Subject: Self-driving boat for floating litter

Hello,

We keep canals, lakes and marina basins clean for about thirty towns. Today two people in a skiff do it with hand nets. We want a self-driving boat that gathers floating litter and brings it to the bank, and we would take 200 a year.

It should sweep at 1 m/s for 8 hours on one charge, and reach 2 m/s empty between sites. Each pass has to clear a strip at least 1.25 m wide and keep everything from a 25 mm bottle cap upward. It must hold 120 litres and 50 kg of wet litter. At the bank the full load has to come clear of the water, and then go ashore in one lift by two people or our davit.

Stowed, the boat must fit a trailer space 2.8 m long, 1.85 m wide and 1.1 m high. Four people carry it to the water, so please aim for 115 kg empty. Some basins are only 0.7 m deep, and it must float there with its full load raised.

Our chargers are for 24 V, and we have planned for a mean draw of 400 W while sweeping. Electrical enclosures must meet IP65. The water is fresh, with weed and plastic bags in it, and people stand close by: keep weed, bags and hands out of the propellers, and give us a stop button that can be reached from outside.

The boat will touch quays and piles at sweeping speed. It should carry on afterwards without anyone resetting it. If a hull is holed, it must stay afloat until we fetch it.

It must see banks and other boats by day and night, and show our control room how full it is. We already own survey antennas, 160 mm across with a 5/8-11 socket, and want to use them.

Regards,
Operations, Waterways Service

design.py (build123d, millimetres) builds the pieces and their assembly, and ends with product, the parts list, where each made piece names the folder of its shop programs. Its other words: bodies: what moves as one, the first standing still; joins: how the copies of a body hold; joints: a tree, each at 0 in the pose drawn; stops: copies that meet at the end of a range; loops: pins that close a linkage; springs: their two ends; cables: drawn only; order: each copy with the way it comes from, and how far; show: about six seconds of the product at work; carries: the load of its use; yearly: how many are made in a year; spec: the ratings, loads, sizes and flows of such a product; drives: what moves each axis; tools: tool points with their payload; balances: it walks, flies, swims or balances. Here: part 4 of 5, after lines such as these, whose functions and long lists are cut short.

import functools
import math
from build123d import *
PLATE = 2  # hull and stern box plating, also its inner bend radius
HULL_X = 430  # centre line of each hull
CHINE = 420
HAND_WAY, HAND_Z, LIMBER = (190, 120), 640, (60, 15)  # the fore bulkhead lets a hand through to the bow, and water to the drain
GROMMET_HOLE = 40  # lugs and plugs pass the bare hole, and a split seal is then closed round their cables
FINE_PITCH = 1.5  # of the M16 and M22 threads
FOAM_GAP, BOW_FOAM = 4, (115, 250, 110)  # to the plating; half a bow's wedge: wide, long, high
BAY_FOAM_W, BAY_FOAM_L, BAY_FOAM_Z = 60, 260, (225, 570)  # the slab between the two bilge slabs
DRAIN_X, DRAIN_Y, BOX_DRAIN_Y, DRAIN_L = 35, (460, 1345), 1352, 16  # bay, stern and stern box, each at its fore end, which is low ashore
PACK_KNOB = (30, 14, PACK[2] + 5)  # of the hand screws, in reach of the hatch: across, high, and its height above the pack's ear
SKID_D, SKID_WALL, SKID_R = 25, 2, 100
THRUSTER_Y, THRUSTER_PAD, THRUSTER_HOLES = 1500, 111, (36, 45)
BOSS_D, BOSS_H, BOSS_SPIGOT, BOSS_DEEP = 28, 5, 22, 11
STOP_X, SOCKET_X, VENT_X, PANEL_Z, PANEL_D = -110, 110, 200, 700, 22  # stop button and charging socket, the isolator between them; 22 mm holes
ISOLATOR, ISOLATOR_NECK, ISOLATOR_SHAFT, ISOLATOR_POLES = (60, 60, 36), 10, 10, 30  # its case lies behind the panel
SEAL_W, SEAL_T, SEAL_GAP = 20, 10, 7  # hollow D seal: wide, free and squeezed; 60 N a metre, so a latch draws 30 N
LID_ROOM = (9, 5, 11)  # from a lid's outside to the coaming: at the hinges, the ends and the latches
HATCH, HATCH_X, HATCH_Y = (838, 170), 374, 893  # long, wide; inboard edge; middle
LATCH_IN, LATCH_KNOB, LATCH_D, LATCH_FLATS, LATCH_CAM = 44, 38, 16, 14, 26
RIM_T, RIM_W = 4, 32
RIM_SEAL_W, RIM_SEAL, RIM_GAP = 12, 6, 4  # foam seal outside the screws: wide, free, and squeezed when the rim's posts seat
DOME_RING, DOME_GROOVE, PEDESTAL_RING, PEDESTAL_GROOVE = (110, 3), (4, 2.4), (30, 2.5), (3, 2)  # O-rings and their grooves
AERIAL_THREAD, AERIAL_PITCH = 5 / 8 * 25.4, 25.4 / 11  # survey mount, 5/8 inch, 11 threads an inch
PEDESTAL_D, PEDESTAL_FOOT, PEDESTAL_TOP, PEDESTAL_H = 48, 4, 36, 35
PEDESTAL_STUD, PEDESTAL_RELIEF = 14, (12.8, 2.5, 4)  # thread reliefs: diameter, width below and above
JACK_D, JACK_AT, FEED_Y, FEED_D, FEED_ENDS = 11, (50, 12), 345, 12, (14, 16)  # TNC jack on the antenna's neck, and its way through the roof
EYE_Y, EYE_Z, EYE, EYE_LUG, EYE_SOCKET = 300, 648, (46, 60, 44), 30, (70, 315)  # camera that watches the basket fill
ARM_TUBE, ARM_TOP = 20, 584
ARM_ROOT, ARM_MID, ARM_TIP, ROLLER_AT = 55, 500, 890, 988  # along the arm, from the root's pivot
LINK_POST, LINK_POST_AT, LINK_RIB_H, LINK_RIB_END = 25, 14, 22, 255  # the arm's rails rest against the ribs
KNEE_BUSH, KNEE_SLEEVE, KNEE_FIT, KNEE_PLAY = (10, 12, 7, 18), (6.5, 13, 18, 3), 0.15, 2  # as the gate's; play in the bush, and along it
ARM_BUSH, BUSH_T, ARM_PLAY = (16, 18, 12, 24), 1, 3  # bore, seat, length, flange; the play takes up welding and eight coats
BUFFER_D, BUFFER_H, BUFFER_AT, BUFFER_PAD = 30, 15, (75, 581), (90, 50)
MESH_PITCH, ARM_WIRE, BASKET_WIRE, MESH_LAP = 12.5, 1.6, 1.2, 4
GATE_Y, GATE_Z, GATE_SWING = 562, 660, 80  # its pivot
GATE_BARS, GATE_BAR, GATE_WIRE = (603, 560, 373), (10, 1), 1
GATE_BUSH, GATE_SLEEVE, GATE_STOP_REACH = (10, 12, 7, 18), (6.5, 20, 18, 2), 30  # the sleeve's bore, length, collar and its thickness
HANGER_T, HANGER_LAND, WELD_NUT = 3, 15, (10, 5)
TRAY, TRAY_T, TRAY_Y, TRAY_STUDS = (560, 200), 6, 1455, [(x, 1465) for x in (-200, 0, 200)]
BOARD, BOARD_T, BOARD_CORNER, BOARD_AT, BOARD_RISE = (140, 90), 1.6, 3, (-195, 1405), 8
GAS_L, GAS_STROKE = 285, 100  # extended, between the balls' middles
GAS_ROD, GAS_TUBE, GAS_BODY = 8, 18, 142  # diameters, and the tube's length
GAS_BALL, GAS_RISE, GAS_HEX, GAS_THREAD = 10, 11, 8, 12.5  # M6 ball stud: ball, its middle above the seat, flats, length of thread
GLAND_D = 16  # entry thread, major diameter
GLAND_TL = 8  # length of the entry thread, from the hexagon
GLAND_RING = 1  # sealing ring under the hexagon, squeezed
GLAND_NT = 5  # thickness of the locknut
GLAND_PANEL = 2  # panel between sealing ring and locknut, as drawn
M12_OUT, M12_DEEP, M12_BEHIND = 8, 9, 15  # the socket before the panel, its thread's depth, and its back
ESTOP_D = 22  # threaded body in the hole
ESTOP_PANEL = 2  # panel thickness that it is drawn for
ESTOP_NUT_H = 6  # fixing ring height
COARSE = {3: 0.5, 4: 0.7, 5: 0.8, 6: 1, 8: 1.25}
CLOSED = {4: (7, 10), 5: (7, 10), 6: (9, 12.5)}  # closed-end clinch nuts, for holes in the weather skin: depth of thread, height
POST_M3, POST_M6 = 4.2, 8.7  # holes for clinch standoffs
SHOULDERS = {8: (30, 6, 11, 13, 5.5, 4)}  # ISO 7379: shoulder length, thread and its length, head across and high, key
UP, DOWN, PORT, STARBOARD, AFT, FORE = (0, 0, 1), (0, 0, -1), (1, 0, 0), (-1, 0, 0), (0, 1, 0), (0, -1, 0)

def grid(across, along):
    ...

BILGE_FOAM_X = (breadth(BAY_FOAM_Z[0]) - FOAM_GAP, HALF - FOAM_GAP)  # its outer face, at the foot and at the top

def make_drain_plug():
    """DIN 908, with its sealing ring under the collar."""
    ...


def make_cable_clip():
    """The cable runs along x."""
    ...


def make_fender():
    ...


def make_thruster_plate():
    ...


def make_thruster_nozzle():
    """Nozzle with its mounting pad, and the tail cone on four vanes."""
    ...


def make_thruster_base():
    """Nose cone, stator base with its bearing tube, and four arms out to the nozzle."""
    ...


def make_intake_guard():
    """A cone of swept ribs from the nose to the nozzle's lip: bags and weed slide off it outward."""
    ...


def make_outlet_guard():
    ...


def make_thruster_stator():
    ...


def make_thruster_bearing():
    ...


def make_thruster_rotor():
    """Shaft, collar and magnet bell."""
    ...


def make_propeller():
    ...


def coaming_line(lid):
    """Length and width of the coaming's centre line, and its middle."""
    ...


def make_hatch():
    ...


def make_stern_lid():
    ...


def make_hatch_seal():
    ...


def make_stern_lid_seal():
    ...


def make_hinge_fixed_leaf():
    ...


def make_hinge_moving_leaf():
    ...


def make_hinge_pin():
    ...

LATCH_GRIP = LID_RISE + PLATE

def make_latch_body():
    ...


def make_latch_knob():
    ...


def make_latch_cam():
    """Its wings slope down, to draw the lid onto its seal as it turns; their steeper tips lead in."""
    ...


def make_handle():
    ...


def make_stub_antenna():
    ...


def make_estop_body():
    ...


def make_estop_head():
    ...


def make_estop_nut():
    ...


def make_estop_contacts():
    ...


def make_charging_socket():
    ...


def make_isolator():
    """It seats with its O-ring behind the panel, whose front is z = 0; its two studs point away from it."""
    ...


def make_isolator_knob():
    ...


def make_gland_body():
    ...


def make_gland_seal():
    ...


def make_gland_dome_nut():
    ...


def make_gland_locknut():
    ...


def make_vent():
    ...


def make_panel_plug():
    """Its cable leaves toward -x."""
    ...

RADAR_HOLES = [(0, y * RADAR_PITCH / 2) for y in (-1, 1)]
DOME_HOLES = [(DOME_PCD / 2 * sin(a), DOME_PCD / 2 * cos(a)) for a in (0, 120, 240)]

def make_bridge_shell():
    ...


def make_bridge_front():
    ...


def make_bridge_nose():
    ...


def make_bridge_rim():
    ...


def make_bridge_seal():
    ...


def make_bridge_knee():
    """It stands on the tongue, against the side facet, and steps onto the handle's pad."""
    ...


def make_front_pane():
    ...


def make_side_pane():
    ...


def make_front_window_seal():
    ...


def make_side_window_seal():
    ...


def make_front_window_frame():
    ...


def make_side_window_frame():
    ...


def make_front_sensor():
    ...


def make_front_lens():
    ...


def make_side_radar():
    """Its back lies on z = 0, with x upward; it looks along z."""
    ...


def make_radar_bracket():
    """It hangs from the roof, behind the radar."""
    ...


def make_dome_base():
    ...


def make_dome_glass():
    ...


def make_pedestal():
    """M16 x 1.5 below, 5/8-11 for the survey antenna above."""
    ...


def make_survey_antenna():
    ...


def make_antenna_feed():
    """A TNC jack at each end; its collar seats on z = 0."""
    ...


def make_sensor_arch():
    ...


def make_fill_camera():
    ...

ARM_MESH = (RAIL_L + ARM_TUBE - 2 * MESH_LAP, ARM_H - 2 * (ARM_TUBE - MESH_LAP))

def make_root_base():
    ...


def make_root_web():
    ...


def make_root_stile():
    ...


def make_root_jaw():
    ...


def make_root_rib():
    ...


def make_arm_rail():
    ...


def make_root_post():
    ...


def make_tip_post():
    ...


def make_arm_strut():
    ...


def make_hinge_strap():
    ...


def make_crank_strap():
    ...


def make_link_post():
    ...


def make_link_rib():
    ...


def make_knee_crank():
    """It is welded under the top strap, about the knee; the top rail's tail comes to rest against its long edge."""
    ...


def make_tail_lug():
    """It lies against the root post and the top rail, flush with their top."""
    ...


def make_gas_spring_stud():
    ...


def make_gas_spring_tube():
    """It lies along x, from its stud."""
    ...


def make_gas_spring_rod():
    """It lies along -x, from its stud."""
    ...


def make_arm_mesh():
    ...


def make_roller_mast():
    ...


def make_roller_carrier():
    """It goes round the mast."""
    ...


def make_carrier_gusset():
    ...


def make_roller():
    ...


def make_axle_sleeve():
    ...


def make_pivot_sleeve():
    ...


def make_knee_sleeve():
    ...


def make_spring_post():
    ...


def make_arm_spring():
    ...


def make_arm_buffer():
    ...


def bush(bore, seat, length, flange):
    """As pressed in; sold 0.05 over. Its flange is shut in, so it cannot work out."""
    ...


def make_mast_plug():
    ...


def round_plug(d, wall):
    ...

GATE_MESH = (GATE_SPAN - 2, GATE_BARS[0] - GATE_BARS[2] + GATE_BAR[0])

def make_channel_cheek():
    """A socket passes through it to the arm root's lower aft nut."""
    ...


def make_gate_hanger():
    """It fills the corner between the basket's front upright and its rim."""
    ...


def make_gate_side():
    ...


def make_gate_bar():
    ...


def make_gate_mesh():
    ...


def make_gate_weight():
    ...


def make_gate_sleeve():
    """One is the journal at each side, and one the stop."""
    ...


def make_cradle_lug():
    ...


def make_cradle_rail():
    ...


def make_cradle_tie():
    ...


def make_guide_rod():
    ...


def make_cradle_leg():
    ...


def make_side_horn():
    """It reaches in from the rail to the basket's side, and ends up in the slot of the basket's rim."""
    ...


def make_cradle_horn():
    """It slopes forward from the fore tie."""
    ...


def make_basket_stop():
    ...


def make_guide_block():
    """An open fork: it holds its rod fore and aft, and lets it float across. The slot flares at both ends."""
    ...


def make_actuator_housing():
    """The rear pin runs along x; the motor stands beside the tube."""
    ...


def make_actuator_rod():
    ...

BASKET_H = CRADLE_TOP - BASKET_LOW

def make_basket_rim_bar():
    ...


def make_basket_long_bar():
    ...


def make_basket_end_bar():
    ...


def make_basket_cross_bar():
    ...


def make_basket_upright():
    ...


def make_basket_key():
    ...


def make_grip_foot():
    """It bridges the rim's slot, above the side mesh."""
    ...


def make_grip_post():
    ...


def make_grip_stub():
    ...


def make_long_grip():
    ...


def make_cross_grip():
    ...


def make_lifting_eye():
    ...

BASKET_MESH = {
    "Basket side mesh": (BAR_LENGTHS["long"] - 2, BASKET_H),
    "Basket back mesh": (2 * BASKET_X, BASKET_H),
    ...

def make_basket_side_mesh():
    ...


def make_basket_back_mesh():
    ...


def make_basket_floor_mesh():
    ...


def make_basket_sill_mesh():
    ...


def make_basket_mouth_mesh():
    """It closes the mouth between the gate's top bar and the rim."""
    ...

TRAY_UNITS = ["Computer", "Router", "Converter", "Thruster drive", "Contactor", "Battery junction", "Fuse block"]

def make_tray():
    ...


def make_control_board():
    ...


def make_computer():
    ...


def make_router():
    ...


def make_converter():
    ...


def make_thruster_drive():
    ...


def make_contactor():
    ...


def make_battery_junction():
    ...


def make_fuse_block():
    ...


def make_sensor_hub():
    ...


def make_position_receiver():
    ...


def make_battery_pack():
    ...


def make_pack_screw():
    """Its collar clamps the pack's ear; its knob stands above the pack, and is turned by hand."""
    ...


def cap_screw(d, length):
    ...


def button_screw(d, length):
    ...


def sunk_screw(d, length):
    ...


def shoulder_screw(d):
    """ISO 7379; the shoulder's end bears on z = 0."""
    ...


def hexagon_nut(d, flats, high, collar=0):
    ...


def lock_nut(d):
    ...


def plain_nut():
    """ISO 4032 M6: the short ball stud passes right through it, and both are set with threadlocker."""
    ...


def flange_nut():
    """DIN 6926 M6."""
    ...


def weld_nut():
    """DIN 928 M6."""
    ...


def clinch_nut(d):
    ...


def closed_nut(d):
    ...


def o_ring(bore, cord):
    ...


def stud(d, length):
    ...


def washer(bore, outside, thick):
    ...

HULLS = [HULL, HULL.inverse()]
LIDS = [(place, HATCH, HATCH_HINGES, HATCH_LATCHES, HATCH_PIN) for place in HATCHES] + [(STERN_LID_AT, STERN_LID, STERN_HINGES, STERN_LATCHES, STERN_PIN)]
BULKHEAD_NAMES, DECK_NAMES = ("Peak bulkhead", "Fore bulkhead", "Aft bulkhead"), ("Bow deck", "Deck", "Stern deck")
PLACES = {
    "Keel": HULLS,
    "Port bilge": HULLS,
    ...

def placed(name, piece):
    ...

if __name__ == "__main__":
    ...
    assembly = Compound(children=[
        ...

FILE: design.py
        *placed("Panel plug", make_panel_plug()),  # Panel plug
        *placed("Gland", make_gland_body()),  # Gland
        *placed("Gland seal", make_gland_seal()),  # Gland seal
        *placed("Gland cap", make_gland_dome_nut()),  # Gland cap
        *placed("Gland nut", make_gland_locknut()),  # Gland nut
        *placed("Vent", make_vent()),  # Vent
        *placed("Vent nut", hexagon_nut(GLAND_D, 22, 5)),  # Vent nut
        *placed("Drain plug", make_drain_plug()),  # Drain plug
        *placed("Cable clip", make_cable_clip()),  # Cable clip
        *placed("Skid plug", round_plug(SKID_D, SKID_WALL)),  # Skid plug
        *placed("Fender", make_fender()),  # Fender
        *placed("Fender nut", lock_nut(6)),  # Fender nut
        *placed("Handle", make_handle()),  # Handle
        *placed("Handle screw", cap_screw(6, 30)),  # Handle screw
        *placed("Stub antenna", make_stub_antenna()),  # Stub antenna
        *placed("Thruster plate", make_thruster_plate()),  # Thruster plate
        *placed("Thruster screw", sunk_screw(6, 16)),  # Thruster screw
        *placed("Thruster nut", lock_nut(6)),  # Thruster nut
        *placed("Thruster nozzle", make_thruster_nozzle()),  # Thruster nozzle
        *placed("Thruster base", make_thruster_base()),  # Thruster base
        *placed("Intake guard", make_intake_guard()),  # Intake guard
        *placed("Outlet guard", make_outlet_guard()),  # Outlet guard
        *placed("Thruster stator", make_thruster_stator()),  # Thruster stator
        *placed("Thruster bearing", make_thruster_bearing()),  # Thruster bearing
        *placed("Thruster rotor", make_thruster_rotor()),  # Thruster rotor
        *placed("Propeller", make_propeller()),  # Propeller
        *placed("Tray", make_tray()),  # Tray
        *placed("Tray nut", lock_nut(6)),  # Tray nut
        *placed("Computer", make_computer()),  # Computer
        *placed("Router", make_router()),  # Router
        *placed("Converter", make_converter()),  # Converter
        *placed("Thruster drive", make_thruster_drive()),  # Thruster drive
        *placed("Contactor", make_contactor()),  # Contactor
        *placed("Battery junction", make_battery_junction()),  # Battery junction
        *placed("Fuse block", make_fuse_block()),  # Fuse block
        *placed("Unit screw", cap_screw(4, 8)),  # Unit screw
        *placed("Board post", washer(3, POST_M3, TRAY_T + BOARD_RISE)),  # Board post
        *placed("Control board", make_control_board()),  # Control board
        *placed("Board screw", cap_screw(3, 6)),  # Board screw
        *placed("Stop button", make_estop_body()),  # Stop button
        *placed("Stop head", make_estop_head()),  # Stop head
        *placed("Stop nut", make_estop_nut()),  # Stop nut
        *placed("Stop contacts", make_estop_contacts()),  # Stop contacts
        *placed("Isolator", make_isolator()),  # Isolator
        *placed("Isolator seal", o_ring(*PEDESTAL_RING)),  # Isolator seal
        *placed("Isolator nut", hexagon_nut(PANEL_D, 27, 5)),  # Isolator nut
        *placed("Isolator knob", make_isolator_knob()),  # Isolator knob
        *placed("Charging socket", make_charging_socket()),  # Charging socket
        *placed("Socket nut", hexagon_nut(PANEL_D, 27, 5)),  # Socket nut
        *placed("Battery pack", make_battery_pack()),  # Battery pack
        *placed("Pack screw", make_pack_screw()),  # Pack screw
        *placed("Hatch", make_hatch()),  # Hatch
        *placed("Stern lid", make_stern_lid()),  # Stern lid
        *placed("Hatch seal", make_hatch_seal()),  # Hatch seal
        *placed("Stern lid seal", make_stern_lid_seal()),  # Stern lid seal
        *placed("Lid nut", clinch_nut(5)),  # Lid nut
        *placed("Fixed leaf", make_hinge_fixed_leaf()),  # Fixed leaf
        *placed("Hinge pin", make_hinge_pin()),  # Hinge pin
        *placed("Moving leaf", make_hinge_moving_leaf()),  # Moving leaf
        *placed("Lid screw", sunk_screw(5, 12)),  # Lid screw
        *placed("Sill screw", sunk_screw(5, 12)),  # Sill screw
        *placed("Latch body", make_latch_body()),  # Latch body
        *placed("Latch nut", hexagon_nut(LATCH_D, 22, 5)),  # Latch nut
        *placed("Latch knob", make_latch_knob()),  # Latch knob
        *placed("Latch cam", make_latch_cam()),  # Latch cam
        *placed("Sensor hub", make_sensor_hub()),  # Sensor hub
        *placed("Position receiver", make_position_receiver()),  # Position receiver
        *placed("Roof stud", stud(4, 12)),  # Roof stud
        *placed("Roof nut", lock_nut(4)),  # Roof nut
        *placed("Fill camera", make_fill_camera()),  # Fill camera
        *placed("Camera screw", cap_screw(6, 12)),  # Camera screw
        *placed("Bridge rim", make_bridge_rim()),  # Bridge rim
        *placed("Bridge shell", make_bridge_shell()),  # Bridge shell
        *placed("Bridge front", make_bridge_front()),  # Bridge front
        *placed("Bridge nose", make_bridge_nose()),  # Bridge nose
        *placed("Bridge knee", make_bridge_knee()),  # Bridge knee
        *placed("Bridge seal", make_bridge_seal()),  # Bridge seal
        *placed("Rim post", washer(6, POST_M6, RIM_T + RIM_GAP)),  # Rim post
        *placed("Rim screw", cap_screw(6, 10)),  # Rim screw
        *placed("Front window seal", make_front_window_seal()),  # Front window seal
        *placed("Side window seal", make_side_window_seal()),  # Side window seal
        *placed("Front pane", make_front_pane()),  # Front pane
        *placed("Side pane", make_side_pane()),  # Side pane
        *placed("Front window frame", make_front_window_frame()),  # Front window frame
        *placed("Side window frame", make_side_window_frame()),  # Side window frame
        *placed("Window screw", button_screw(4, 12)),  # Window screw
        *placed("Front sensor", make_front_sensor()),  # Front sensor
        *placed("Front lens", make_front_lens()),  # Front lens
        *placed("Side radar", make_side_radar()),  # Side radar
        *placed("Radar bracket", make_radar_bracket()),  # Radar bracket
        *placed("Radar screw", cap_screw(4, 8)),  # Radar screw
        *placed("Sensor screw", cap_screw(4, 8)),  # Sensor screw
        *placed("Dome seal", o_ring(*DOME_RING)),  # Dome seal
        *placed("Dome base", make_dome_base()),  # Dome base
        *placed("Dome glass", make_dome_glass()),  # Dome glass
        *placed("Dome screw", cap_screw(4, 8)),  # Dome screw
        *placed("Pedestal seal", o_ring(*PEDESTAL_RING)),  # Pedestal seal
        *placed("Pedestal", make_pedestal()),  # Pedestal
        *placed("Pedestal nut", hexagon_nut(GLAND_D, 22, 5)),  # Pedestal nut
        *placed("Survey antenna", make_survey_antenna()),  # Survey antenna
        *placed("Antenna feed", make_antenna_feed()),  # Antenna feed
        *placed("Feed nut", hexagon_nut(FEED_D, 17, 3)),  # Feed nut
        *placed("Sensor arch", make_sensor_arch()),  # Sensor arch
        *placed("Arch nut", closed_nut(4)),  # Arch nut
        *placed("Arch screw", button_screw(4, 8)),  # Arch screw
        *placed("Root base", make_root_base()),  # Root base
        *placed("Root web", make_root_web()),  # Root web
        *placed("Root stile", make_root_stile()),  # Root stile
        *placed("Root jaw", make_root_jaw()),  # Root jaw
        *placed("Root rib", make_root_rib()),  # Root rib
        *placed("Channel cheek", make_channel_cheek()),  # Channel cheek
        *placed("Root nut", lock_nut(6)),  # Root nut
        *placed("Pivot sleeve", make_pivot_sleeve()),  # Pivot sleeve
        *placed("Arm pin", cap_screw(8, 35)),  # Arm pin
        *placed("Arm pin nut", lock_nut(8)),  # Arm pin nut
        *placed("Arm stop screw", cap_screw(8, 16)),  # Arm stop screw
        *placed("Arm stop nut", lock_nut(8)),  # Arm stop nut
        *placed("Spring post", make_spring_post()),  # Spring post
        *placed("Spring post nut", lock_nut(6)),  # Spring post nut
        *placed("Arm spring", make_arm_spring()),  # Arm spring
        *placed("Arm rail", make_arm_rail()),  # Arm rail
        *placed("Root post", make_root_post()),  # Root post
        *placed("Tip post", make_tip_post()),  # Tip post
        *placed("Arm strut", make_arm_strut()),  # Arm strut
        *placed("Tail lug", make_tail_lug()),  # Tail lug
        *placed("Hinge strap", make_hinge_strap()),  # Hinge strap
        *placed("Crank strap", make_crank_strap()),  # Crank strap
        *placed("Link post", make_link_post()),  # Link post
        *placed("Link rib", make_link_rib()),  # Link rib
        *placed("Knee crank", make_knee_crank()),  # Knee crank
        *placed("Knee bush", bush(*KNEE_BUSH)),  # Knee bush
        *placed("Knee sleeve", make_knee_sleeve()),  # Knee sleeve
        *placed("Knee pin", cap_screw(6, 45)),  # Knee pin
        *placed("Knee pin nut", lock_nut(6)),  # Knee pin nut
        *placed("Gas spring stud", make_gas_spring_stud()),  # Gas spring stud
        *placed("Gas spring tube", make_gas_spring_tube()),  # Gas spring tube
        *placed("Gas spring rod", make_gas_spring_rod()),  # Gas spring rod
        *placed("Gas spring nut", plain_nut()),  # Gas spring nut
        *placed("Arm mesh", make_arm_mesh()),  # Arm mesh
        *placed("Arm bush", bush(*ARM_BUSH)),  # Arm bush
        *placed("Arm buffer", make_arm_buffer()),  # Arm buffer
        *placed("Roller mast", make_roller_mast()),  # Roller mast
        *placed("Roller carrier", make_roller_carrier()),  # Roller carrier
        *placed("Carrier gusset", make_carrier_gusset()),  # Carrier gusset
        *placed("Mast plug", make_mast_plug()),  # Mast plug
        *placed("Mast bolt", cap_screw(5, 30)),  # Mast bolt
        *placed("Mast nut", lock_nut(5)),  # Mast nut
        *placed("Axle bolt", button_screw(8, 35)),  # Axle bolt
        *placed("Axle sleeve", make_axle_sleeve()),  # Axle sleeve
        *placed("Roller", make_roller()),  # Roller
        *placed("Axle washer", washer(8.4, 24, 2)),  # Axle washer
        *placed("Axle nut", lock_nut(8)),  # Axle nut
        *placed("Gate side", make_gate_side()),  # Gate side
        *placed("Gate bar", make_gate_bar()),  # Gate bar
        *placed("Gate mesh", make_gate_mesh()),  # Gate mesh
        *placed("Gate weight", make_gate_weight()),  # Gate weight
        *placed("Weight screw", button_screw(4, 12)),  # Weight screw
        *placed("Gate bush", bush(*GATE_BUSH)),  # Gate bush
        *placed("Gate hanger", make_gate_hanger()),  # Gate hanger
        *placed("Gate sleeve", make_gate_sleeve()),  # Gate sleeve
        *placed("Gate pin", cap_screw(6, 30)),  # Gate pin
        *placed("Gate pin nut", weld_nut()),  # Gate pin nut
        *placed("Gate stop", cap_screw(6, 30)),  # Gate stop
        *placed("Gate stop nut", weld_nut()),  # Gate stop nut
        *placed("Guide block", make_guide_block()),  # Guide block
        *placed("Guide nut", flange_nut()),  # Guide nut
        *placed("Actuator housing", make_actuator_housing()),  # Actuator housing
        *placed("Actuator rod", make_actuator_rod()),  # Actuator rod
        *placed("Actuator pin", shoulder_screw(8)),  # Actuator pin
        *placed("Actuator pin washer", washer(6.4, 12, 1.6)),  # Actuator pin washer
        *placed("Actuator pin nut", lock_nut(6)),  # Actuator pin nut
        *placed("Cradle rail", make_cradle_rail()),  # Cradle rail
        *placed("Cradle tie", make_cradle_tie()),  # Cradle tie
        *placed("Cradle lug", make_cradle_lug()),  # Cradle lug
        *placed("Guide rod", make_guide_rod()),  # Guide rod
        *placed("Cradle leg", make_cradle_leg()),  # Cradle leg
        *placed("Side horn", make_side_horn()),  # Side horn
        *placed("Cradle horn", make_cradle_horn()),  # Cradle horn
        *placed("Basket stop", make_basket_stop()),  # Basket stop
        *placed("Basket end bar", make_basket_end_bar()),  # Basket end bar
        *placed("Basket long bar", make_basket_long_bar()),  # Basket long bar
        *placed("Basket upright", make_basket_upright()),  # Basket upright
        *placed("Basket cross bar", make_basket_cross_bar()),  # Basket cross bar
        *placed("Basket rim bar", make_basket_rim_bar()),  # Basket rim bar
        *placed("Basket key", make_basket_key()),  # Basket key
        *placed("Grip foot", make_grip_foot()),  # Grip foot
        *placed("Grip post", make_grip_post()),  # Grip post
        *placed("Grip stub", make_grip_stub()),  # Grip stub
        *placed("Long grip", make_long_grip()),  # Long grip
        *placed("Cross grip", make_cross_grip()),  # Cross grip
        *placed("Lifting eye", make_lifting_eye()),  # Lifting eye
        *placed("Basket side mesh", make_basket_side_mesh()),  # Basket side mesh
        *placed("Basket back mesh", make_basket_back_mesh()),  # Basket back mesh
        *placed("Basket floor mesh", make_basket_floor_mesh()),  # Basket floor mesh
        *placed("Basket sill mesh", make_basket_sill_mesh()),  # Basket sill mesh
        *placed("Basket mouth mesh", make_basket_mouth_mesh()),  # Basket mouth mesh
    ])


# ---------------------------------------------------------------- The product

TEAL, SLATE, BLACK = "#43c1c6 paint", "#5d647a paint", "#1c1d22 paint"
SHEET, SECTIONS, STAINLESS = "aluminium 5052-H32", "aluminium 6063-T6", "stainless steel 304"


def made(material, finish, *names):
    return {name: {"folder": name.lower().replace(" ", "_"), "material": material, "finish": finish} for name in names}


def standard(what, *names):
    return {name: {"bought": what, "material": "stainless steel 316", "finish": "stainless steel"} for name in names}


def bought(what, material, finish, grams, *threads):
    return {"bought": what, "material": material, "finish": finish, "grams": grams, **({"threads": list(threads)} if threads else {})}


def thread(male, d, pitch, start, end):
    return {"male": male, "d": d, "pitch": pitch, "from": list(start), "to": list(end)}


def axial(male, d, pitch, start, end):
    return thread(male, d, pitch, (0, 0, start), (0, 0, end))


def thin_nut(d, material, finish, grams):
    return bought(f"locknut M{d} x {FINE_PITCH}", material, finish, grams, axial(False, d, FINE_PITCH, 0, 5))


def closed(d, grams):
    return bought(f"closed-end self-clinching nut M{d}, stainless", "stainless steel 316", "stainless steel", grams, axial(False, d, COARSE[d], CLOSED[d][0], -0.9))


def sealing_screw(head, d, length, grams):
    what = f"{head} sealing screw M{d} x {length}, with O-ring under the head, stainless"
    return bought(what, "stainless steel 316", "stainless steel", grams, axial(True, d, COARSE[d], 0, -length))


def shoulder(d, grams):
    length, size, threaded = SHOULDERS[d][:3]
    what = f"shoulder screw {d} x {length}, M{size}, ISO 7379, stainless"
    return bought(what, "stainless steel 316", "stainless steel", grams, axial(True, size, COARSE[size], 0, -threaded))


def plain_bush(sizes, grams):
    return bought("flanged plain bush {} x {} x {}, flange {}, plastic, for use under water".format(*sizes), "acetal (POM)", "dark grey plastic", grams)


def split_seal(bores):
    return bought(f"cable entry seal for a {GROMMET_HOLE} mm hole, {PLATE} mm panel, {bores}, IP67", "rubber EPDM", "black rubber", 18)


def mesh_panel(what, material, density, size, wire):
    return bought(f"{what} wire mesh, {MESH_PITCH} pitch, {wire} wire, cut to {size[0]:.0f} x {size[1]:.0f}", material, BLACK,
        round(density * size[0] * size[1] * math.pi * wire**2 / 2 / MESH_PITCH / 1000))


# Two thrusters give about 320 N at 2 m/s, less what their fine guards take, against 300 N of drag with the basket raised.
THRUSTER_UNIT = "ducted thruster, flooded brushless motor 24 V 900 W, 2400 rpm, 230 N at rest, with weed guards, gaps under 8"
ACTUATOR_UNIT = "electric linear actuator 24 V 3 A, 1000 N, 12 mm/s, stroke 350, self-locking, Hall feedback, limit switches, IP68"
GAS_UNIT = f"gas spring {GAS_ROD}/{GAS_TUBE}, stroke {GAS_STROKE}, length {GAS_L}, 400 N, ball sockets, stainless"
ISOLATOR_UNIT = "battery isolator switch 48 V 200 A, quarter turn with detents, panel mount M22, IP67"
HINGE_UNIT = "torque hinge 50 x 50, left, 2.5 N m, for M5"
LATCH_UNIT = f"quarter-turn knob latch M16, grip {LATCH_GRIP}, ramped cam {LATCH_CAM}, with detent, IP65"
STOP_UNIT = "emergency stop button 22 mm, 40 mm head, twist release, 2 NC"
GLAND_UNIT = "cable gland M16 x 1.5, cable 4.5 to 10 mm, nylon, IP68"
DOME_UNIT = "dome camera 12 V 6 W, night vision, IP66"
FRONT_UNIT = "camera and 77 GHz radar module 12 V 8 W"
M12_UNIT = "circular connector M12 A, 8 pins, panel, rear mount, 30 V, 2 A a pin, IP68, with tail"
FEED_UNIT = "coaxial feed-through, TNC jack to TNC jack, with O-ring, IP67"
SEAL_UNIT = f"self-adhesive hollow D seal {SEAL_W} x {SEAL_T}, soft EPDM sponge, 60 N a metre at 30%, joined to a ring"
SQUARE_NUT = bought("square weld nut DIN 928 M6, stainless", STAINLESS, BLACK, 2.8, axial(False, 6, 1, 0, WELD_NUT[1]))

PIECES = {
    **made(SHEET, TEAL, "Outer side", "Transom", "Bow deck", "Deck", "Stern deck", "Stern trough", "Stern top", "Stern lid", "Sensor arch"),
    **made(SHEET, SLATE, "Keel", "Port bilge", "Starboard bilge", "Keel doubler", "Skeg", "Hatch", "Bridge shell", "Bridge nose"),
    **made(SHEET, BLACK, "Port inner side", "Starboard inner side", "Bridge floor", "Bridge front", "Bridge rim", "Camera lug", "Guide pad",
        "Gate side", "Actuator knee", "Stern guard", "Fore skid foot", "Aft skid foot", "Buffer pad", "Channel cheek", "Fore root pad", "Aft root pad",
        "Fender pad"),
    **made(SHEET, BLACK, "Thruster plate", "Root base", "Root web", "Root stile", "Root jaw", "Root rib", "Hinge strap", "Roller carrier", "Carrier gusset",
        "Crank strap", "Link rib", "Knee crank", "Tail lug", "Bridge knee"),
    **made(SHEET, "light grey paint", *BULKHEAD_NAMES, "Battery shelf", "Handle pad"),
    **made(SHEET, "aluminium", "Tray", "Front window frame", "Side window frame", "Radar bracket", "Cradle lug", "Cradle horn", "Side horn", "Basket stop"),
    **made(SECTIONS, TEAL, "Stern coaming", "Stern end coaming"),
    **made(SECTIONS, BLACK, "Hatch coaming", "Hatch end coaming", "Cross beam", "Gate bar", "Gate weight"),
    **made(SECTIONS, "aluminium", "Cradle rail", "Cradle tie", "Cradle leg", "Guide rod"),
    **made("aluminium 6061-T4", "light grey paint", "Skid"),
    **made("aluminium 6061-T6", "light grey paint", "Antenna boss"),
    **made("aluminium 6061-T6", SLATE, "Pedestal", "Drain boss"),
    **made("aluminium 6061-T6", BLACK, "Arm rail", "Root post", "Tip post", "Arm strut", "Roller mast", "Link post"),
    **made(STAINLESS, "#2e3038 paint", "Basket end bar", "Basket long bar", "Basket upright", "Basket cross bar", "Basket rim bar", "Grip post",
        "Grip stub", "Long grip", "Cross grip", "Gate hanger", "Basket key", "Grip foot", "Lifting eye"),
    **made(STAINLESS, "stainless steel", "Spring post", "Axle sleeve", "Pivot sleeve", "Knee sleeve", "Gate sleeve", "Arm spring"),
    **made("acetal (POM)", "black plastic", "Roller", "Guide block"),
    **made("acrylic", "clear", "Front pane"),
    **made("acrylic", "#b4b4bc plastic", "Side pane"),  # opal: only radar looks through it
    **made("foam", "black foam", "Bridge seal"),
    **made("foam", "#d8c890 foam", "Bow foam", "Bay foam", "Bilge foam"),
    **made("FR4", "green", "Control board"),
    **standard("STUD M6x25", "Guide stud"),
    **standard("STUD M6x20", "Fender stud", "Thruster stud", "Root stud"),
    **standard("STUD M6x16", "Tray stud"),
    **standard("STUD M6x12", "Buffer stud"),
    **standard("STUD M4x12", "Roof stud"),
    **standard("STANDOFF M3x14", "Board post"),
    **standard("STANDOFF M6x8", "Rim post"),
    **standard("CLINCH M6", "Shelf nut"),
    **standard("CLINCH M5", "Lid nut"),
    **standard("ISO7040 M8", "Arm pin nut", "Arm stop nut", "Axle nut"),
    **standard("ISO7040 M6", "Fender nut", "Thruster nut", "Tray nut", "Root nut", "Spring post nut", "Knee pin nut", "Actuator pin nut"),
    **standard("ISO4032 M6", "Gas spring nut"),
    **standard("ISO7040 M5", "Mast nut"),
    **standard("ISO10511 M4", "Roof nut"),
    **standard("ISO7089 M6", "Actuator pin washer"),
    **standard("ISO4762 M8x35", "Arm pin"),
    **standard("ISO4762 M8x16", "Arm stop screw"),
    **standard("ISO4762 M6x45", "Knee pin"),
    **standard("ISO4762 M6x30", "Handle screw", "Gate pin", "Gate stop"),
    **standard("ISO4762 M6x12", "Camera screw"),
    **standard("ISO4762 M5x30", "Mast bolt"),
    **standard("ISO4762 M4x8", "Unit screw", "Sensor screw", "Radar screw", "Dome screw"),
    **standard("ISO4762 M3x6", "Board screw"),
    **standard("ISO7380 M8x35", "Axle bolt"),
    **standard("ISO7380 M4x12", "Weight screw"),
    **standard("ISO7380 M4x8", "Arch screw"),
    **standard("ISO10642 M6x16", "Thruster screw"),
    **standard("ISO10642 M5x12", "Lid screw", "Sill screw"),
    "Axle washer": bought("large washer ISO 7093 M8, 8.4 x 24 x 2, stainless", "stainless steel 316", "stainless steel", 6),
    "Guide nut": bought("flange nut DIN 6926 M6, nylon insert, stainless", "stainless steel 316", "stainless steel", 3.6, axial(False, 6, 1, 0, 7.3)),
    "Gate pin nut": SQUARE_NUT,
    "Gate stop nut": SQUARE_NUT,
    "Arch nut": closed(4, 2),
    "Sill nut": closed(5, 2.3),
    "Handle nut": closed(6, 4),
    "Rim screw": sealing_screw("socket cap", 6, 10, 5),
    "Window screw": sealing_screw("button head", 4, 12, 1.5),
    "Actuator pin": shoulder(8, 19),
    "Pack screw": bought(f"hold-down screw M6 x 12, with collar, captive spring washer and a knob on a {PACK_KNOB[2]} shank, stainless",
        "stainless steel 316", "stainless steel", 90, axial(True, 6, 1, 0, -12)),
    "Dome seal": {"bought": "ORING 110x3", "material": "rubber EPDM", "finish": "black rubber"},
    **{name: {"bought": "ORING 30x2.5", "material": "rubber EPDM", "finish": "black rubber"} for name in ("Pedestal seal", "Isolator seal")},
    "Front window seal": bought("O-ring 96 x 2, EPDM, laid in an oblong groove", "rubber EPDM", "black rubber", 1.2),
    "Side window seal": bought("O-ring 92 x 2, EPDM, laid in an oblong groove", "rubber EPDM", "black rubber", 1.1),
    "Hatch seal": bought(SEAL_UNIT, "foam", "black foam", 105),
    "Stern lid seal": bought(SEAL_UNIT, "foam", "black foam", 100),
    "Arm bush": plain_bush(ARM_BUSH, 1.2),
    "Knee bush": plain_bush(KNEE_BUSH, 0.6),
    "Gate bush": plain_bush(GATE_BUSH, 0.6),
    "Gas spring stud": bought(GAS_UNIT, "stainless steel 316", "stainless steel", 9.2, axial(True, 6, 1, 0, -GAS_THREAD)),
    "Gas spring tube": bought(GAS_UNIT, "stainless steel 316", BLACK, 101),
    "Gas spring rod": bought(GAS_UNIT, "stainless steel 316", "blackened steel", 68),
    "Arm buffer": bought(f"rubber buffer {BUFFER_D} x {BUFFER_H}, tapped M6", "rubber EPDM", "black rubber", 24, axial(False, 6, 1, 0, 8)),
    "Mast plug": bought("rubber end plug for tube 15 x 15 x 2", "rubber EPDM", "black rubber", 2),
    "Skid plug": bought("rubber end plug for round tube 25 x 2", "rubber EPDM", "black rubber", 8),
    "Fender": bought("rubber fender 115 x 30 x 20, with moulded-in steel sleeves", "rubber EPDM", "black rubber", 78),
    "Grommet": split_seal("split, for one cable"),
    "Blind grommet": split_seal("blind"),
    "Port transit": split_seal("split, for five cables"),
    "Starboard transit": split_seal("split, for four cables"),
    "Panel socket": bought(M12_UNIT, "brass, nickel plated", "nickel", 20, axial(True, GLAND_D, FINE_PITCH, -PLATE, M12_OUT),
        axial(False, 12, 1, M12_OUT - M12_DEEP, M12_OUT)),
    "Panel nut": bought(M12_UNIT, "brass, nickel plated", "nickel", 2.8, axial(False, GLAND_D, FINE_PITCH, 0, 3)),
    "Panel plug": bought("circular cable plug M12 A, 8 pins, angled, moulded on, 30 V, 2 A a pin, IP68", "TPU", "black plastic", 23,
        axial(True, 12, 1, M12_OUT, M12_OUT - M12_DEEP + 0.5)),
    "Leak probe": bought("bilge water probe, two stainless pins, potted, with lead", "PA6", "yellow plastic", 25),
    "Antenna feed": bought(FEED_UNIT, "brass, nickel plated", "nickel", 18, axial(True, FEED_D, 1, 0, -9)),
    "Feed nut": bought(FEED_UNIT, "brass, nickel plated", "nickel", 3, axial(False, FEED_D, 1, 0, 3)),
    "Gland": bought(GLAND_UNIT, "PA6", "black plastic", 3.3, axial(True, GLAND_D, FINE_PITCH, GLAND_RING, GLAND_RING - GLAND_TL)),
    "Gland seal": bought(GLAND_UNIT, "rubber", "black rubber", 1),
    "Gland cap": bought(GLAND_UNIT, "PA6", "black plastic", 2.1),
    "Gland nut": bought(GLAND_UNIT, "PA6", "black plastic", 1.3, axial(False, GLAND_D, FINE_PITCH, -GLAND_PANEL, -GLAND_PANEL - GLAND_NT)),
    "Vent": bought("screw-in membrane vent M16 x 1.5, with O-ring, IP68", "PA6", "black plastic", 4, axial(True, GLAND_D, FINE_PITCH, 0, -10)),
    "Drain plug": bought("screw plug DIN908 M16x1.5, stainless, with bonded seal", "stainless steel 316", "stainless steel", 24,
        axial(True, GLAND_D, FINE_PITCH, 0, -10.5)),
    "Cable clip": bought("bonded cable clip for 8 to 10 mm, base 25 x 25", "PA6", "black plastic", 3),
    "Vent nut": thin_nut(GLAND_D, "PA6", "black plastic", 2),
    "Pedestal nut": thin_nut(GLAND_D, "stainless steel 316", "stainless steel", 9),
    "Socket nut": thin_nut(PANEL_D, "PA6", "black plastic", 3),
    "Handle": bought("carrying handle 150, front mounting, M6 at 124, 1000 N", "aluminium 6063-T6", "aluminium", 170),
    "Stub antenna": bought("stub antenna, 5G and 2.4 GHz, M16 stud with O-ring, IP67", "ASA", "black plastic", 90,
        axial(True, GLAND_D, FINE_PITCH, 0, -BOSS_H - BOSS_DEEP)),
    "Thruster nozzle": bought(THRUSTER_UNIT, "PC", "black plastic", 750,
        *(thread(False, 6, 1, (THRUSTER_PAD, y, z), (THRUSTER_PAD - 13, y, z)) for y, z in grid(*THRUSTER_HOLES))),
    "Thruster base": bought(THRUSTER_UNIT, "PC", "black plastic", 480),
    "Intake guard": bought(THRUSTER_UNIT, "PC", "black plastic", 80),
    "Outlet guard": bought(THRUSTER_UNIT, "PC", "black plastic", 55),
    "Thruster stator": bought(THRUSTER_UNIT, "copper and electrical steel, potted", "copper", 330),
    "Thruster bearing": bought(THRUSTER_UNIT, "PTFE", "white plastic", 4),
    "Thruster rotor": bought(THRUSTER_UNIT, "stainless steel 316", "stainless steel", 640),
    "Propeller": bought(THRUSTER_UNIT, "PC", "#2a6fc0 plastic", 150),
    "Actuator housing": bought(ACTUATOR_UNIT, "aluminium", "#2e3038 paint", 1100),
    "Actuator rod": bought(ACTUATOR_UNIT, "stainless steel 316", "stainless steel", 580),
    "Battery pack": bought("lithium battery pack 24 V 80 Ah, with plug-in poles, protection board, thermistor and 80 A fuse, IP67", "lithium cells in a steel case",
        "#27406e paint", 15000),
    "Computer": bought("fanless embedded graphics computer 12 V 30 W", "aluminium", "black anodised", 850),
    "Router": bought("5G router with radio control receiver 12 V 8 W", "aluminium", "dark grey paint", 280),
    "Converter": bought("DC converter 24 V to 12 V 10 A, sealed", "aluminium", "aluminium", 220),
    "Thruster drive": bought("sensorless three-phase speed controller 24 V 50 A, reversing", "aluminium", "blue anodised", 210),
    "Contactor": bought("DC contactor 100 A, coil 24 V 4 W", "PA6-GF30 V0", "black plastic", 260),
    "Isolator": bought(ISOLATOR_UNIT, "PA6-GF30 V0", "black plastic", 170, axial(True, PANEL_D, FINE_PITCH, -PLATE, ISOLATOR_NECK)),
    "Isolator nut": bought(ISOLATOR_UNIT, "PA6-GF30 V0", "black plastic", 3, axial(False, PANEL_D, FINE_PITCH, 0, 5)),
    "Isolator knob": bought(ISOLATOR_UNIT, "PA6-GF30 V0", "red plastic", 17),
    "Battery junction": bought("battery bus bar 150 A, with a charging input through a 40 A fuse and an ideal diode", "PA6-GF30 V0", "red plastic", 150),
    "Fuse block": bought("fuse block with two feeds and negative bus bar 150 A, fuses 10, 15, 50 and 50 A", "PA6-GF30 V0", "black plastic", 260),
    "Sensor hub": bought("Ethernet and CAN sensor hub 12 V 3 W", "aluminium", "dark grey paint", 300),
    "Position receiver": bought("RTK position receiver with inertial unit 12 V 3 W", "aluminium", "black anodised", 170),
    "Stop button": bought(STOP_UNIT, "PA6", "yellow plastic", 14, axial(True, ESTOP_D, FINE_PITCH, -13, -0.5)),
    "Stop head": bought(STOP_UNIT, "PA6", "red plastic", 14),
    "Stop nut": bought(STOP_UNIT, "PA6", "grey plastic", 4, axial(False, ESTOP_D, FINE_PITCH, -ESTOP_PANEL - ESTOP_NUT_H, -ESTOP_PANEL)),
    "Stop contacts": bought(STOP_UNIT, "PA6", "grey plastic", 28),
    "Charging socket": bought("charging socket with cap and panel seal, 2 poles 30 A and 2 pilot pins, M22, IP67", "PA6", "black plastic", 35, axial(True, PANEL_D, FINE_PITCH, 0, -13)),
    "Fixed leaf": bought(HINGE_UNIT, "zinc die-cast", BLACK, 60.1),
    "Hinge pin": bought(HINGE_UNIT, "stainless steel 303", "stainless steel", 10.9),
    "Moving leaf": bought(HINGE_UNIT, "zinc die-cast", BLACK, 49.2),
    "Latch body": bought(LATCH_UNIT, "PA6-GF30", "black plastic", 8, axial(True, LATCH_D, FINE_PITCH, 0, -20)),
    "Latch nut": bought(LATCH_UNIT, "PA6-GF30", "black plastic", 2, axial(False, LATCH_D, FINE_PITCH, 0, 5)),
    "Latch knob": bought(LATCH_UNIT, "PA6-GF30", "black plastic", 22),
    "Latch cam": bought(LATCH_UNIT, "stainless steel 304", "stainless steel", 16),
    "Fill camera": bought("basket camera 12 V 2 W, IP68", "aluminium", BLACK, 160,
        *(thread(False, 6, 1, (s * EYE[0] / 2, 0, 0), (s * (EYE[0] / 2 - 12), 0, 0)) for s in (1, -1))),
    "Front sensor": bought(FRONT_UNIT, "PBT-GF30", "#b4b4ae plastic", 260),
    "Front lens": bought(FRONT_UNIT, "glass", "black plastic", 8),
    "Side radar": bought("77 GHz radar module 12 V 4 W", "PBT-GF30", "#b4b4bc plastic", 130,
        *(thread(False, 4, 0.7, (x, y, 0), (x, y, 8)) for x, y in RADAR_HOLES)),
    "Dome base": bought(DOME_UNIT, "aluminium", "white paint", 520, *(thread(False, 4, 0.7, (x, y, 0), (x, y, 10)) for x, y in DOME_HOLES)),
    "Dome glass": bought(DOME_UNIT, "PC", "#77788f plastic", 90),
    "Survey antenna": bought("multi-band survey antenna 160 mm, 5/8-11 socket, TNC jack", "ASA", "white plastic", 380,
        axial(False, AERIAL_THREAD, AERIAL_PITCH, 0, PEDESTAL_STUD + 2)),
    "Arm mesh": mesh_panel("aluminium", SHEET, 2.7, ARM_MESH, ARM_WIRE),
    "Gate mesh": mesh_panel("aluminium", SHEET, 2.7, GATE_MESH, GATE_WIRE),
    **{name: mesh_panel("stainless", STAINLESS, 7.9, size, BASKET_WIRE) for name, size in BASKET_MESH.items()},
}
PIECES["Antenna boss"]["threads"] = [axial(False, GLAND_D, FINE_PITCH, BOSS_H, -BOSS_DEEP)]
PIECES["Drain boss"]["threads"] = [axial(False, GLAND_D, FINE_PITCH, DRAIN_L - PLATE, -PLATE)]
PIECES["Pedestal"]["threads"] = [axial(True, GLAND_D, FINE_PITCH, -PEDESTAL_RELIEF[1], -PEDESTAL_STUD),
    axial(True, AERIAL_THREAD, AERIAL_PITCH, PEDESTAL_H + PEDESTAL_RELIEF[2], PEDESTAL_H + PEDESTAL_STUD)]


def every(*names):
    return [f"{name}-{k + 1}" for name in names for k in range(len(PLACES[name]))]


def some(name, *numbers):
    return [f"{name}-{k}" for k in numbers]


def share(k, parts, *names):
    """The k-th of so many equal shares of each piece's copies."""
    return [copy for name in names for size in [len(PLACES[name]) // parts] for copy in every(name)[k * size : (k + 1) * size]]


def side(k, *names):
    return share(k, 2, *names)


def plane_of(copy):
    name, _, number = copy.rpartition("-")
    return Plane(PLACES[name][int(number) - 1])


def join(kind, these, those):
    return [[a, b, kind] for a in these for b in those]


def matched(kind, these, those):
    return [[a, b, kind] for a, b in zip(these, those, strict=True)]


def put(copies, way=UP, travel=60):
    return [{"put": copies, "from": list(way), "travel": travel}]


def in_turn(copies, way=UP, travel=60):
    return [step for copy in copies for step in put([copy], way, travel)]

def fit(copies, travel=30, sense=1):
    """Each along its own axis; those that come the same way go in one step."""
    ways = {}
    for copy in copies:
        ways.setdefault(tuple(round(sense * v, 6) + 0.0 for v in plane_of(copy).z_dir), []).append(copy)
    return [step for way, alike in ways.items() for step in put(alike, way, travel)]


def lowered(copies, *path):
    """Brought to its place by several moves, given from there outward."""
    return [{"put": copies, "path": [list(move) for move in path]}]


def reached(copies, travel, *onward):
    """Each along its own axis at last, after moves that are given for the port side, from there outward."""
    steps = []
    for copy in copies:
        plane = plane_of(copy)
        steps += lowered([copy], plane.z_dir * travel, *((math.copysign(1, plane.origin.X) * x, y, z) for x, y, z in onward))
    return steps


def group(name, steps):
    return [{"group": name, "steps": steps}]


SIDES = ("port", "starboard")
INNER_SIDES = every("Port inner side", "Starboard inner side")
LID_NAMES, LID_COPIES = ("port hatch", "starboard hatch", "stern lid"), every("Hatch", "Stern lid")
LID_SEALS = every("Hatch seal", "Stern lid seal")
FROM_INSIDE = ((-90, 40, 0), (0, 0, -220))
JOINS, ORDER = [], []


def pressed(sheet, hardware):
    """A sheet with its clinch parts pressed in, ready for welding."""
    JOINS.extend(join("press", hardware, [sheet]))
    studs = [copy for copy in hardware if "stud" in copy or "post" in copy]
    ORDER.extend(group(sheet, put([sheet]) + fit(studs, 30, -1) + fit([copy for copy in hardware if copy not in studs], 5)))
    return ["@" + sheet]


# All seams are TIG welds, those of the skin tight all round; the mesh is tacked to its frames, but not to the arm's top rail.
for k, name in enumerate(SIDES):
    mine = functools.partial(side, k)
    outward, inward = (PORT, STARBOARD) if k == 0 else (STARBOARD, PORT)
    inner, sides, bilges = [INNER_SIDES[k]], [*mine("Outer side"), INNER_SIDES[k]], mine("Port bilge", "Starboard bilge")[:: 1 - 2 * k]
    JOINS += join("weld", mine("Keel"), bilges + mine(*BULKHEAD_NAMES[1:], "Transom", "Keel doubler", "Fore skid foot", "Aft skid foot", "Skeg", "Drain boss"))
    JOINS += join("weld", bilges, mine("Battery shelf", *BULKHEAD_NAMES, "Transom"))
    JOINS += matched("weld", bilges, sides) + [[*bilges, "weld"], [*sides, "weld"]] + join("weld", sides, mine(*BULKHEAD_NAMES, "Transom", *DECK_NAMES))
    JOINS += join("weld", bilges[1:], mine("Actuator knee")) + join("weld", inner, mine("Buffer pad", "Guide pad", "Fore root pad", "Aft root pad"))
    JOINS += join("weld", mine("Deck"), mine(*BULKHEAD_NAMES, "Hatch coaming", "Hatch end coaming")) + join("weld", mine("Bow deck"), mine("Peak bulkhead"))
    JOINS += join("weld", mine("Stern deck"), mine("Aft bulkhead", "Transom"))
    JOINS += join("weld", mine("Hatch coaming"), mine("Hatch end coaming"))
    JOINS += join("weld", mine("Skid"), mine("Fore skid foot", "Aft skid foot", "Skeg", "Stern guard")) + join("weld", mine("Stern guard", "Fender pad"), mine("Transom"))
    JOINS += join("glue", mine("Bow foam", "Bilge foam", "Bay foam"), mine("Fore bulkhead"))
    JOINS += join("press", mine("Skid plug"), mine("Skid")) + join("glue", mine("Leak probe"), mine("Keel"))
    JOINS += matched("glue", every("Cable clip")[2 * k : 2 * k + 2], inner + bilges[1:])
    steps = put(mine("Keel")) + fit(mine("Drain boss")) + put(mine(*BULKHEAD_NAMES[1:])) + put(bilges[:1], outward) + put(bilges[1:], inward)
    steps += put(mine("Peak bulkhead"), UP, 250) + put(pressed(*mine("Battery shelf"), mine("Shelf nut")), UP, 480)
    steps += put(inner, inward) + put(mine("Outer side"), outward) + put(mine("Transom"), AFT) + put(pressed(*mine("Fender pad"), mine("Fender stud")), AFT)
    for n, pad in enumerate(mine("Fore root pad", "Aft root pad")):
        steps += put(pressed(pad, share(2 * k + n, 4, "Root stud")), inward)
    steps += put(pressed(*mine("Buffer pad"), mine("Buffer stud")), inward)
    steps += put(pressed(*mine("Keel doubler"), mine("Thruster stud")), DOWN) + in_turn(mine("Actuator knee"), inward, 120)
    steps += put(mine("Fore skid foot", "Aft skid foot", "Skeg"), DOWN) + put(mine("Skid"), DOWN, 500) + put(mine("Stern guard"), AFT)
    steps += put(pressed(*mine("Guide pad"), mine("Guide stud")), inward)
    steps += put(pressed(*mine("Deck"), share(k, 3, "Sill nut"))) + put(mine("Bow deck", "Stern deck"))
    steps += put(mine("Hatch coaming")) + put(mine("Hatch end coaming"))
    ORDER += group(f"{name} hull", steps)

    JOINS += join("weld", mine("Root web"), mine("Root base", "Root jaw", "Root rib", "Channel cheek"))
    JOINS += join("weld", mine("Root stile"), mine("Root web", "Root jaw", "Root rib"))
    JOINS += join("weld", mine("Root base"), mine("Root jaw")[:1] + mine("Root rib"))
    steps = put(mine("Root base")) + put(mine("Root rib"), inward) + put(mine("Root web"), inward) + put(mine("Root stile"), FORE)
    steps += put(mine("Root jaw")[:1], UP) + put(mine("Root jaw")[1:], DOWN) + put(mine("Channel cheek"), inward)
    steps += fit(mine("Arm bush", "Arm stop screw") + mine("Spring post")[:2])
    steps += fit(mine("Arm stop nut") + mine("Spring post nut")[:2], 15)
    ORDER += group(f"{name} root", steps)

    across, ahead = plane_of(*mine("Arm mesh")).z_dir, plane_of(mine("Arm rail")[0]).z_dir
    straps, gas_spring = mine("Crank strap", "Hinge strap"), mine("Gas spring stud", "Gas spring tube", "Gas spring rod")
    JOINS += join("weld", mine("Link post"), straps + mine("Link rib")) + matched("weld", mine("Link rib"), straps)
    JOINS += join("weld", mine("Knee crank"), straps[:1]) + matched("press", mine("Knee bush"), straps)
    JOINS += join("weld", mine("Arm rail"), mine("Root post", "Tip post", "Arm strut")) + join("weld", mine("Tail lug"), mine("Root post") + mine("Arm rail")[:1])
    JOINS += join("weld", mine("Arm mesh"), mine("Root post", "Tip post", "Arm strut") + mine("Arm rail")[1:])
    JOINS += matched("press", mine("Arm bush"), mine("Root jaw")) + join("weld", mine("Roller mast"), mine("Roller carrier", "Carrier gusset"))
    JOINS += [[*mine("Roller carrier", "Carrier gusset"), "weld"]]
    JOINS += join("press", mine("Mast plug"), mine("Roller mast"))
    steps = put(mine("Roller mast")) + put(mine("Roller carrier")) + put(mine("Carrier gusset")) + fit(mine("Mast plug")) + fit(mine("Axle bolt"), 45)
    steps += put(mine("Axle sleeve"), DOWN) + put(mine("Roller"), DOWN, 170) + put(mine("Axle washer"), DOWN) + put(mine("Axle nut"), DOWN)
    ORDER += group(f"{name} mast", steps)
    steps = put(mine("Root post")) + put(mine("Arm rail"), across) + put(mine("Arm strut", "Tip post"), across) + put(mine("Arm mesh"), across)
    steps += put(mine("Tail lug"), across) + put([f"@{name} mast"], UP, 130) + fit(mine("Mast bolt"), 40) + fit(mine("Mast nut"))
    ORDER += group(f"{name} frame", steps)
    steps = put(straps[1:]) + put(mine("Link post")) + put(mine("Link rib"), -across) + put(straps[:1]) + put(mine("Knee crank"), DOWN)
    steps += fit(mine("Knee bush") + mine("Spring post")[2:]) + fit(mine("Spring post nut")[2:]) + fit(mine("Knee sleeve"), 30, -1)
    steps += lowered([f"@{name} frame"], ahead * (LINK_RIB_END + ARM_TUBE - ARM_ROOT - 5), across * -100)
    steps += fit(mine("Knee pin"), 50) + fit(mine("Knee pin nut")) + put(gas_spring, DOWN, 30) + fit(mine("Gas spring nut"))
    ORDER += group(f"{name} arm", steps)

    JOINS += join("weld", mine("Cradle rail"), ["Cradle tie-1"] + mine("Cradle lug", "Guide rod", "Cradle leg", "Side horn"))
    JOINS += join("weld", ["Cradle tie-1"], mine("Cradle horn")) + join("weld", ["Cradle tie-2"], mine("Cradle leg", "Basket stop"))
    JOINS += join("weld", inner, every("Stern trough")) + join("weld", mine("Deck", "Stern deck"), every("Stern trough", "Stern top"))
    JOINS += join("weld", mine("Deck"), every("Bridge floor", "Cross beam")) + join("weld", mine("Bow deck"), every("Bridge floor"))
    steps = put(mine("Thruster nozzle", "Thruster base", "Thruster stator", "Thruster bearing", "Thruster rotor", "Propeller", "Intake guard",
        "Outlet guard"))
    steps += put(mine("Thruster plate")) + fit(mine("Thruster screw"))
    ORDER += group(f"{name} thruster", steps)
    ORDER += group(f"{name} radar", put(mine("Radar bracket")) + fit(mine("Side radar")) + fit(mine("Radar screw")))

# The stern box and the bridge floor tie the hulls together.
JOINS += join("weld", every("Stern top"), every("Stern trough", "Antenna boss", "Stern coaming", "Stern end coaming"))
JOINS += join("weld", every("Stern coaming"), every("Stern end coaming"))
JOINS += join("weld", every("Bridge floor"), every("Cross beam", "Camera lug")) + join("weld", ["Drain boss-5"], every("Stern trough"))
JOINS += join("weld", every("Stern top"), some("Handle pad", 3, 4)) + join("glue", every("Cable clip")[4:], INNER_SIDES[:1])
JOINS += join("glue", ["Leak probe-3"], every("Stern trough"))
JOINS += matched("press", every("Port transit", "Starboard transit", "Grommet", "Blind grommet"), INNER_SIDES + every("Deck"))
PADS = [name for k, pad in enumerate(every("Handle pad")) for name in pressed(pad, share(k, 4, "Handle nut"))]
ORDER += group("stern top", put(every("Stern top")) + put(PADS[2:], DOWN))
steps = put(["@port hull", "@starboard hull"]) + put(pressed("Stern trough-1", share(2, 3, "Sill nut") + every("Tray stud")), UP, 200)
steps += fit(["Drain boss-5"]) + put(["@stern top"]) + put(every("Antenna boss", "Stern coaming")) + put(every("Stern end coaming"))
steps += put(every("Bridge floor")) + put(every("Cross beam")) + put(every("Camera lug"), DOWN)
ORDER += group("hull", steps)

# The bridge is welded, coated, equipped and wired on the bench. One jig drills its rim, and the floor under it, after welding.
JOINS += join("weld", every("Bridge rim"), every("Bridge shell", "Bridge front"))
JOINS += join("weld", every("Bridge nose"), every("Bridge shell", "Bridge front")) + join("weld", every("Bridge shell"), every("Bridge front"))
JOINS += join("weld", every("Bridge shell"), some("Handle pad", 1, 2)) + join("glue", every("Bridge seal"), every("Bridge rim"))
JOINS += join("press", every("Rim post"), every("Bridge rim")) + join("weld", every("Bridge knee"), every("Bridge rim", "Bridge shell"))
JOINS += matched("weld", every("Bridge knee"), some("Handle pad", 1, 2))
steps = put(pressed("Bridge shell-1", every("Arch nut", "Roof stud"))) + put(PADS[:2], DOWN, 130) + put(every("Bridge front"), FORE)
steps += put(every("Bridge nose")) + put(every("Bridge knee"), DOWN, 150) + put(every("Bridge rim"), DOWN) + fit(every("Rim post"), 10, -1)
for layer in ("window seal", "pane", "window frame"):
    steps += reached(every(f"Front {layer}"), 40, FROM_INSIDE[1]) + reached(every(f"Side {layer}"), 3, *FROM_INSIDE)
steps += fit(every("Window screw")) + lowered(every("Front sensor", "Front lens"), (0, 50, 0), FROM_INSIDE[1])
steps += reached(every("Sensor screw"), 70, FROM_INSIDE[1]) + put(["@port radar", "@starboard radar"], DOWN, 150)
steps += put(every("Sensor hub", "Position receiver"), DOWN, 150) + fit(every("Roof nut")) + fit(every("Antenna feed")) + fit(every("Feed nut"))
steps += put(every("Dome seal", "Pedestal seal")) + put(every("Dome base", "Dome glass")) + fit(every("Dome screw")) + put(every("Pedestal"))
steps += fit(every("Pedestal nut")) + put(every("Sensor arch")) + fit(every("Arch screw")) + put(every("Survey antenna"))
ORDER += group("bridge", steps + fit(some("Handle", 1, 2)) + fit(every("Handle screw")[:4], 70) + put(every("Bridge seal"), DOWN))

# Gate, cradle, basket, lids and tray are built aside.
JOINS += join("weld", every("Gate side"), every("Gate bar")) + join("weld", every("Gate mesh"), every("Gate bar"))
JOINS += matched("press", every("Gate bush"), every("Gate side"))
steps = put(some("Gate side", 1)) + put(every("Gate bar"), STARBOARD) + put(some("Gate side", 2), STARBOARD) + put(every("Gate mesh"), AFT)
steps += fit(every("Gate bush")) + put(every("Gate weight")) + fit(every("Weight screw"))
ORDER += group("gate", steps + fit(some("Gate sleeve", 1, 2), 30, -1))
steps = put(some("Cradle rail", 1)) + put(some("Cradle tie", 1)) + put(some("Cradle rail", 2)) + put(every("Cradle lug", "Guide rod", "Cradle leg"), DOWN)
steps += put(some("Cradle tie", 2), AFT) + put(every("Basket stop"), AFT) + put(every("Cradle horn", "Side horn"))
ORDER += group("cradle", steps)

LONG_BARS, UPRIGHTS = every("Basket long bar"), every("Basket upright")
JOINS += join("weld", every("Basket end bar"), LONG_BARS[:4]) + join("weld", every("Basket rim bar"), LONG_BARS[4:])
JOINS += join("weld", every("Basket cross bar"), UPRIGHTS[:2])
for k in range(2):
    JOINS += join("weld", UPRIGHTS[2 * k : 2 * k + 2], side(k, "Basket end bar", "Basket rim bar"))
    JOINS += join("weld", [UPRIGHTS[4 + k], *side(k, "Basket side mesh")], [LONG_BARS[k], LONG_BARS[4 + k]])
    JOINS += matched("weld", side(k, "Grip post"), side(k, "Grip foot")) + join("weld", side(k, "Grip stub"), side(k, "Long grip"))
    JOINS += join("weld", side(k, "Gate hanger"), [UPRIGHTS[k], LONG_BARS[4 + k], *side(k, "Gate pin nut", "Gate stop nut")])
    JOINS += join("weld", side(k, "Basket key", "Grip foot"), [LONG_BARS[4 + k], LONG_BARS[6 + k]])
JOINS += matched("weld", every("Grip post"), every("Grip stub")) + join("weld", every("Long grip"), every("Cross grip"))
JOINS += matched("weld", every("Lifting eye"), every("Grip stub"))
JOINS += join("weld", every("Basket floor mesh"), LONG_BARS[:4])
JOINS += join("weld", every("Basket back mesh"), side(1, "Basket end bar", "Basket rim bar"))
JOINS += join("weld", every("Basket sill mesh"), ["Basket end bar-1", "Basket cross bar-1"])
JOINS += join("weld", every("Basket mouth mesh"), ["Basket rim bar-1", "Basket cross bar-2"])
steps = put(some("Basket end bar", 1)) + put(LONG_BARS[:4]) + put(some("Basket end bar", 2)) + put(UPRIGHTS) + put(every("Basket cross bar"), FORE)
steps += put(every("Basket rim bar")) + put(LONG_BARS[4:]) + put(every("Grip foot")) + put(every("Grip post")) + put(every("Grip stub")) + put(every("Long grip"))
steps += put(every("Cross grip", "Basket key", "Lifting eye")) + put(every("Gate hanger"), DOWN) + fit(every("Gate pin nut", "Gate stop nut"))
steps += reached(every("Basket side mesh"), 15, (0, 0, -BASKET_H - 50)) + fit(every("Basket back mesh", "Basket floor mesh", "Basket sill mesh", "Basket mouth mesh"))
# The gate goes in lying flat, under the mouth's upper cross bar
steps += [{**lowered(["@gate"], (0, 12, 0), (0, 0, -115), (0, -400, 0))[0], "turn": {"at": [0, GATE_Y, GATE_Z], "axis": PORT, "angle": GATE_SWING}}]
ORDER += group("basket", steps + fit(some("Gate sleeve", 3, 4)) + fit(every("Gate pin", "Gate stop"), 40))

for k, name in enumerate(LID_NAMES):
    mine = functools.partial(share, k, 3)
    JOINS += [[LID_SEALS[k], LID_COPIES[k], "glue"]]
    steps = put(pressed(LID_COPIES[k], mine("Lid nut"))) + put([LID_SEALS[k]], DOWN) + put(mine("Latch body", "Latch knob")) + put(mine("Latch nut"), DOWN)
    steps += put(mine("Latch cam"), DOWN)
    ORDER += group(name, steps)

ORDER += group("tray", put(pressed("Tray-1", every("Board post"))) + put(every(*TRAY_UNITS, "Control board")) + fit(every("Unit screw", "Board screw")))

# Fitting out the painted hull
ORDER += put(["@hull"])
for k, hull in enumerate(HULLS):
    hatch = (1 - 2 * k) * (HATCH_X + coaming_line(HATCH)[2] - HULL_X)
    for copy, s in zip(side(k, "Bow foam"), (1, -1)):
        ORDER += lowered([copy], (0, 0, HAND_Z - CHINE - BOW_FOAM[2] / 2), (-40 * s, 0, 0), (0, BOW_FOAM[1] + 12, 0), (hatch + s * (40 - BOW_FOAM[0] / 2), 0, 0), (0, 0, 200))
    for copy, s in list(zip(side(k, "Bilge foam"), (1, -1)))[:: 2 * k - 1]:
        ORDER += lowered([copy], (0, 10, 40), (hatch - s * (BILGE_FOAM_X[1] + BAY_FOAM_W / 2) / 2, 0, 0), (0, 0, 500))
    ORDER += lowered(side(k, "Bay foam"), (0, 10, 0), (0, 0, 540))
ORDER += fit(every("Gland", "Gland seal", "Gland cap", "Grommet", "Blind grommet", "Port transit", "Starboard transit"))
ORDER += fit(every("Vent", "Drain plug", "Skid plug", "Fender", "Arm buffer", "Stub antenna") + some("Handle", 3, 4))
ORDER += fit(every("Cable clip")[:4]) + reached(every("Cable clip")[4:], 130, (0, 0, 150))
ORDER += put(some("Leak probe", 1, 2), UP, 600) + reached(["Leak probe-3"], 30, (0, 60, 0), (0, 0, 220))
ORDER += reached(some("Panel socket", 1, 2), -150, (0, 0, 250)) + fit(["Panel socket-3"], 30, -1) + fit(every("Panel nut"))
ORDER += reached(every("Gland nut"), -20, (0, -50, 0), (0, 0, 250)) + reached(some("Vent nut", 2, 3), 150, (0, 0, 250)) + fit(some("Vent nut", 1, 4))
ORDER += fit(every("Fender nut")) + fit(every("Handle screw")[4:], 70) + put(["@port thruster", "@starboard thruster"], DOWN, 14) + fit(every("Thruster nut"), 15)
ORDER += put(["@tray"], UP, 220) + fit(every("Tray nut")) + fit(every("Stop button", "Stop head", "Charging socket")) + fit(every("Socket nut"))
ORDER += put(every("Stop nut"), FORE, 30) + put(every("Stop contacts"), FORE, 30)
ORDER += group("isolator", put(every("Isolator")) + put(every("Isolator seal"), AFT))
ORDER += lowered(["@isolator"], (0, -50, 0), (0, 0, 150)) + fit(every("Isolator nut")) + fit(every("Isolator knob"))
ORDER += put(every("Battery pack"), UP, 500) + fit(every("Pack screw"))
ORDER += put(every("Fill camera"), DOWN) + fit(every("Camera screw"))
ORDER += put(["@bridge"], UP, 150) + fit(every("Rim screw"))
ORDER += fit(every("Guide block"), 60) + fit(every("Guide nut"))
for k, step in enumerate((put(every("Actuator housing", "Actuator rod"), UP, 600), put(["@cradle"], UP, 700))):
    ORDER += step + reached(every("Actuator pin")[k::2], 50, (-80, 0, 0), (0, 0, 600))
    ORDER += reached(every("Actuator pin washer", "Actuator pin nut")[k::2], 15, (-80, 0, 0), (0, 0, 600))
ORDER += fit(every("Panel plug"))
for name, (place, *_) in zip(LID_NAMES, LIDS):
    ORDER += lowered(["@" + name], Plane(place).y_dir * (2 - LID_ROOM[2]), (0, 0, 60))
for k, way in enumerate((UP, UP, FORE)):
    ORDER += put(share(k, 3, "Fixed leaf", "Hinge pin", "Moving leaf"), way)
ORDER += fit(every("Lid screw", "Sill screw"), 15)
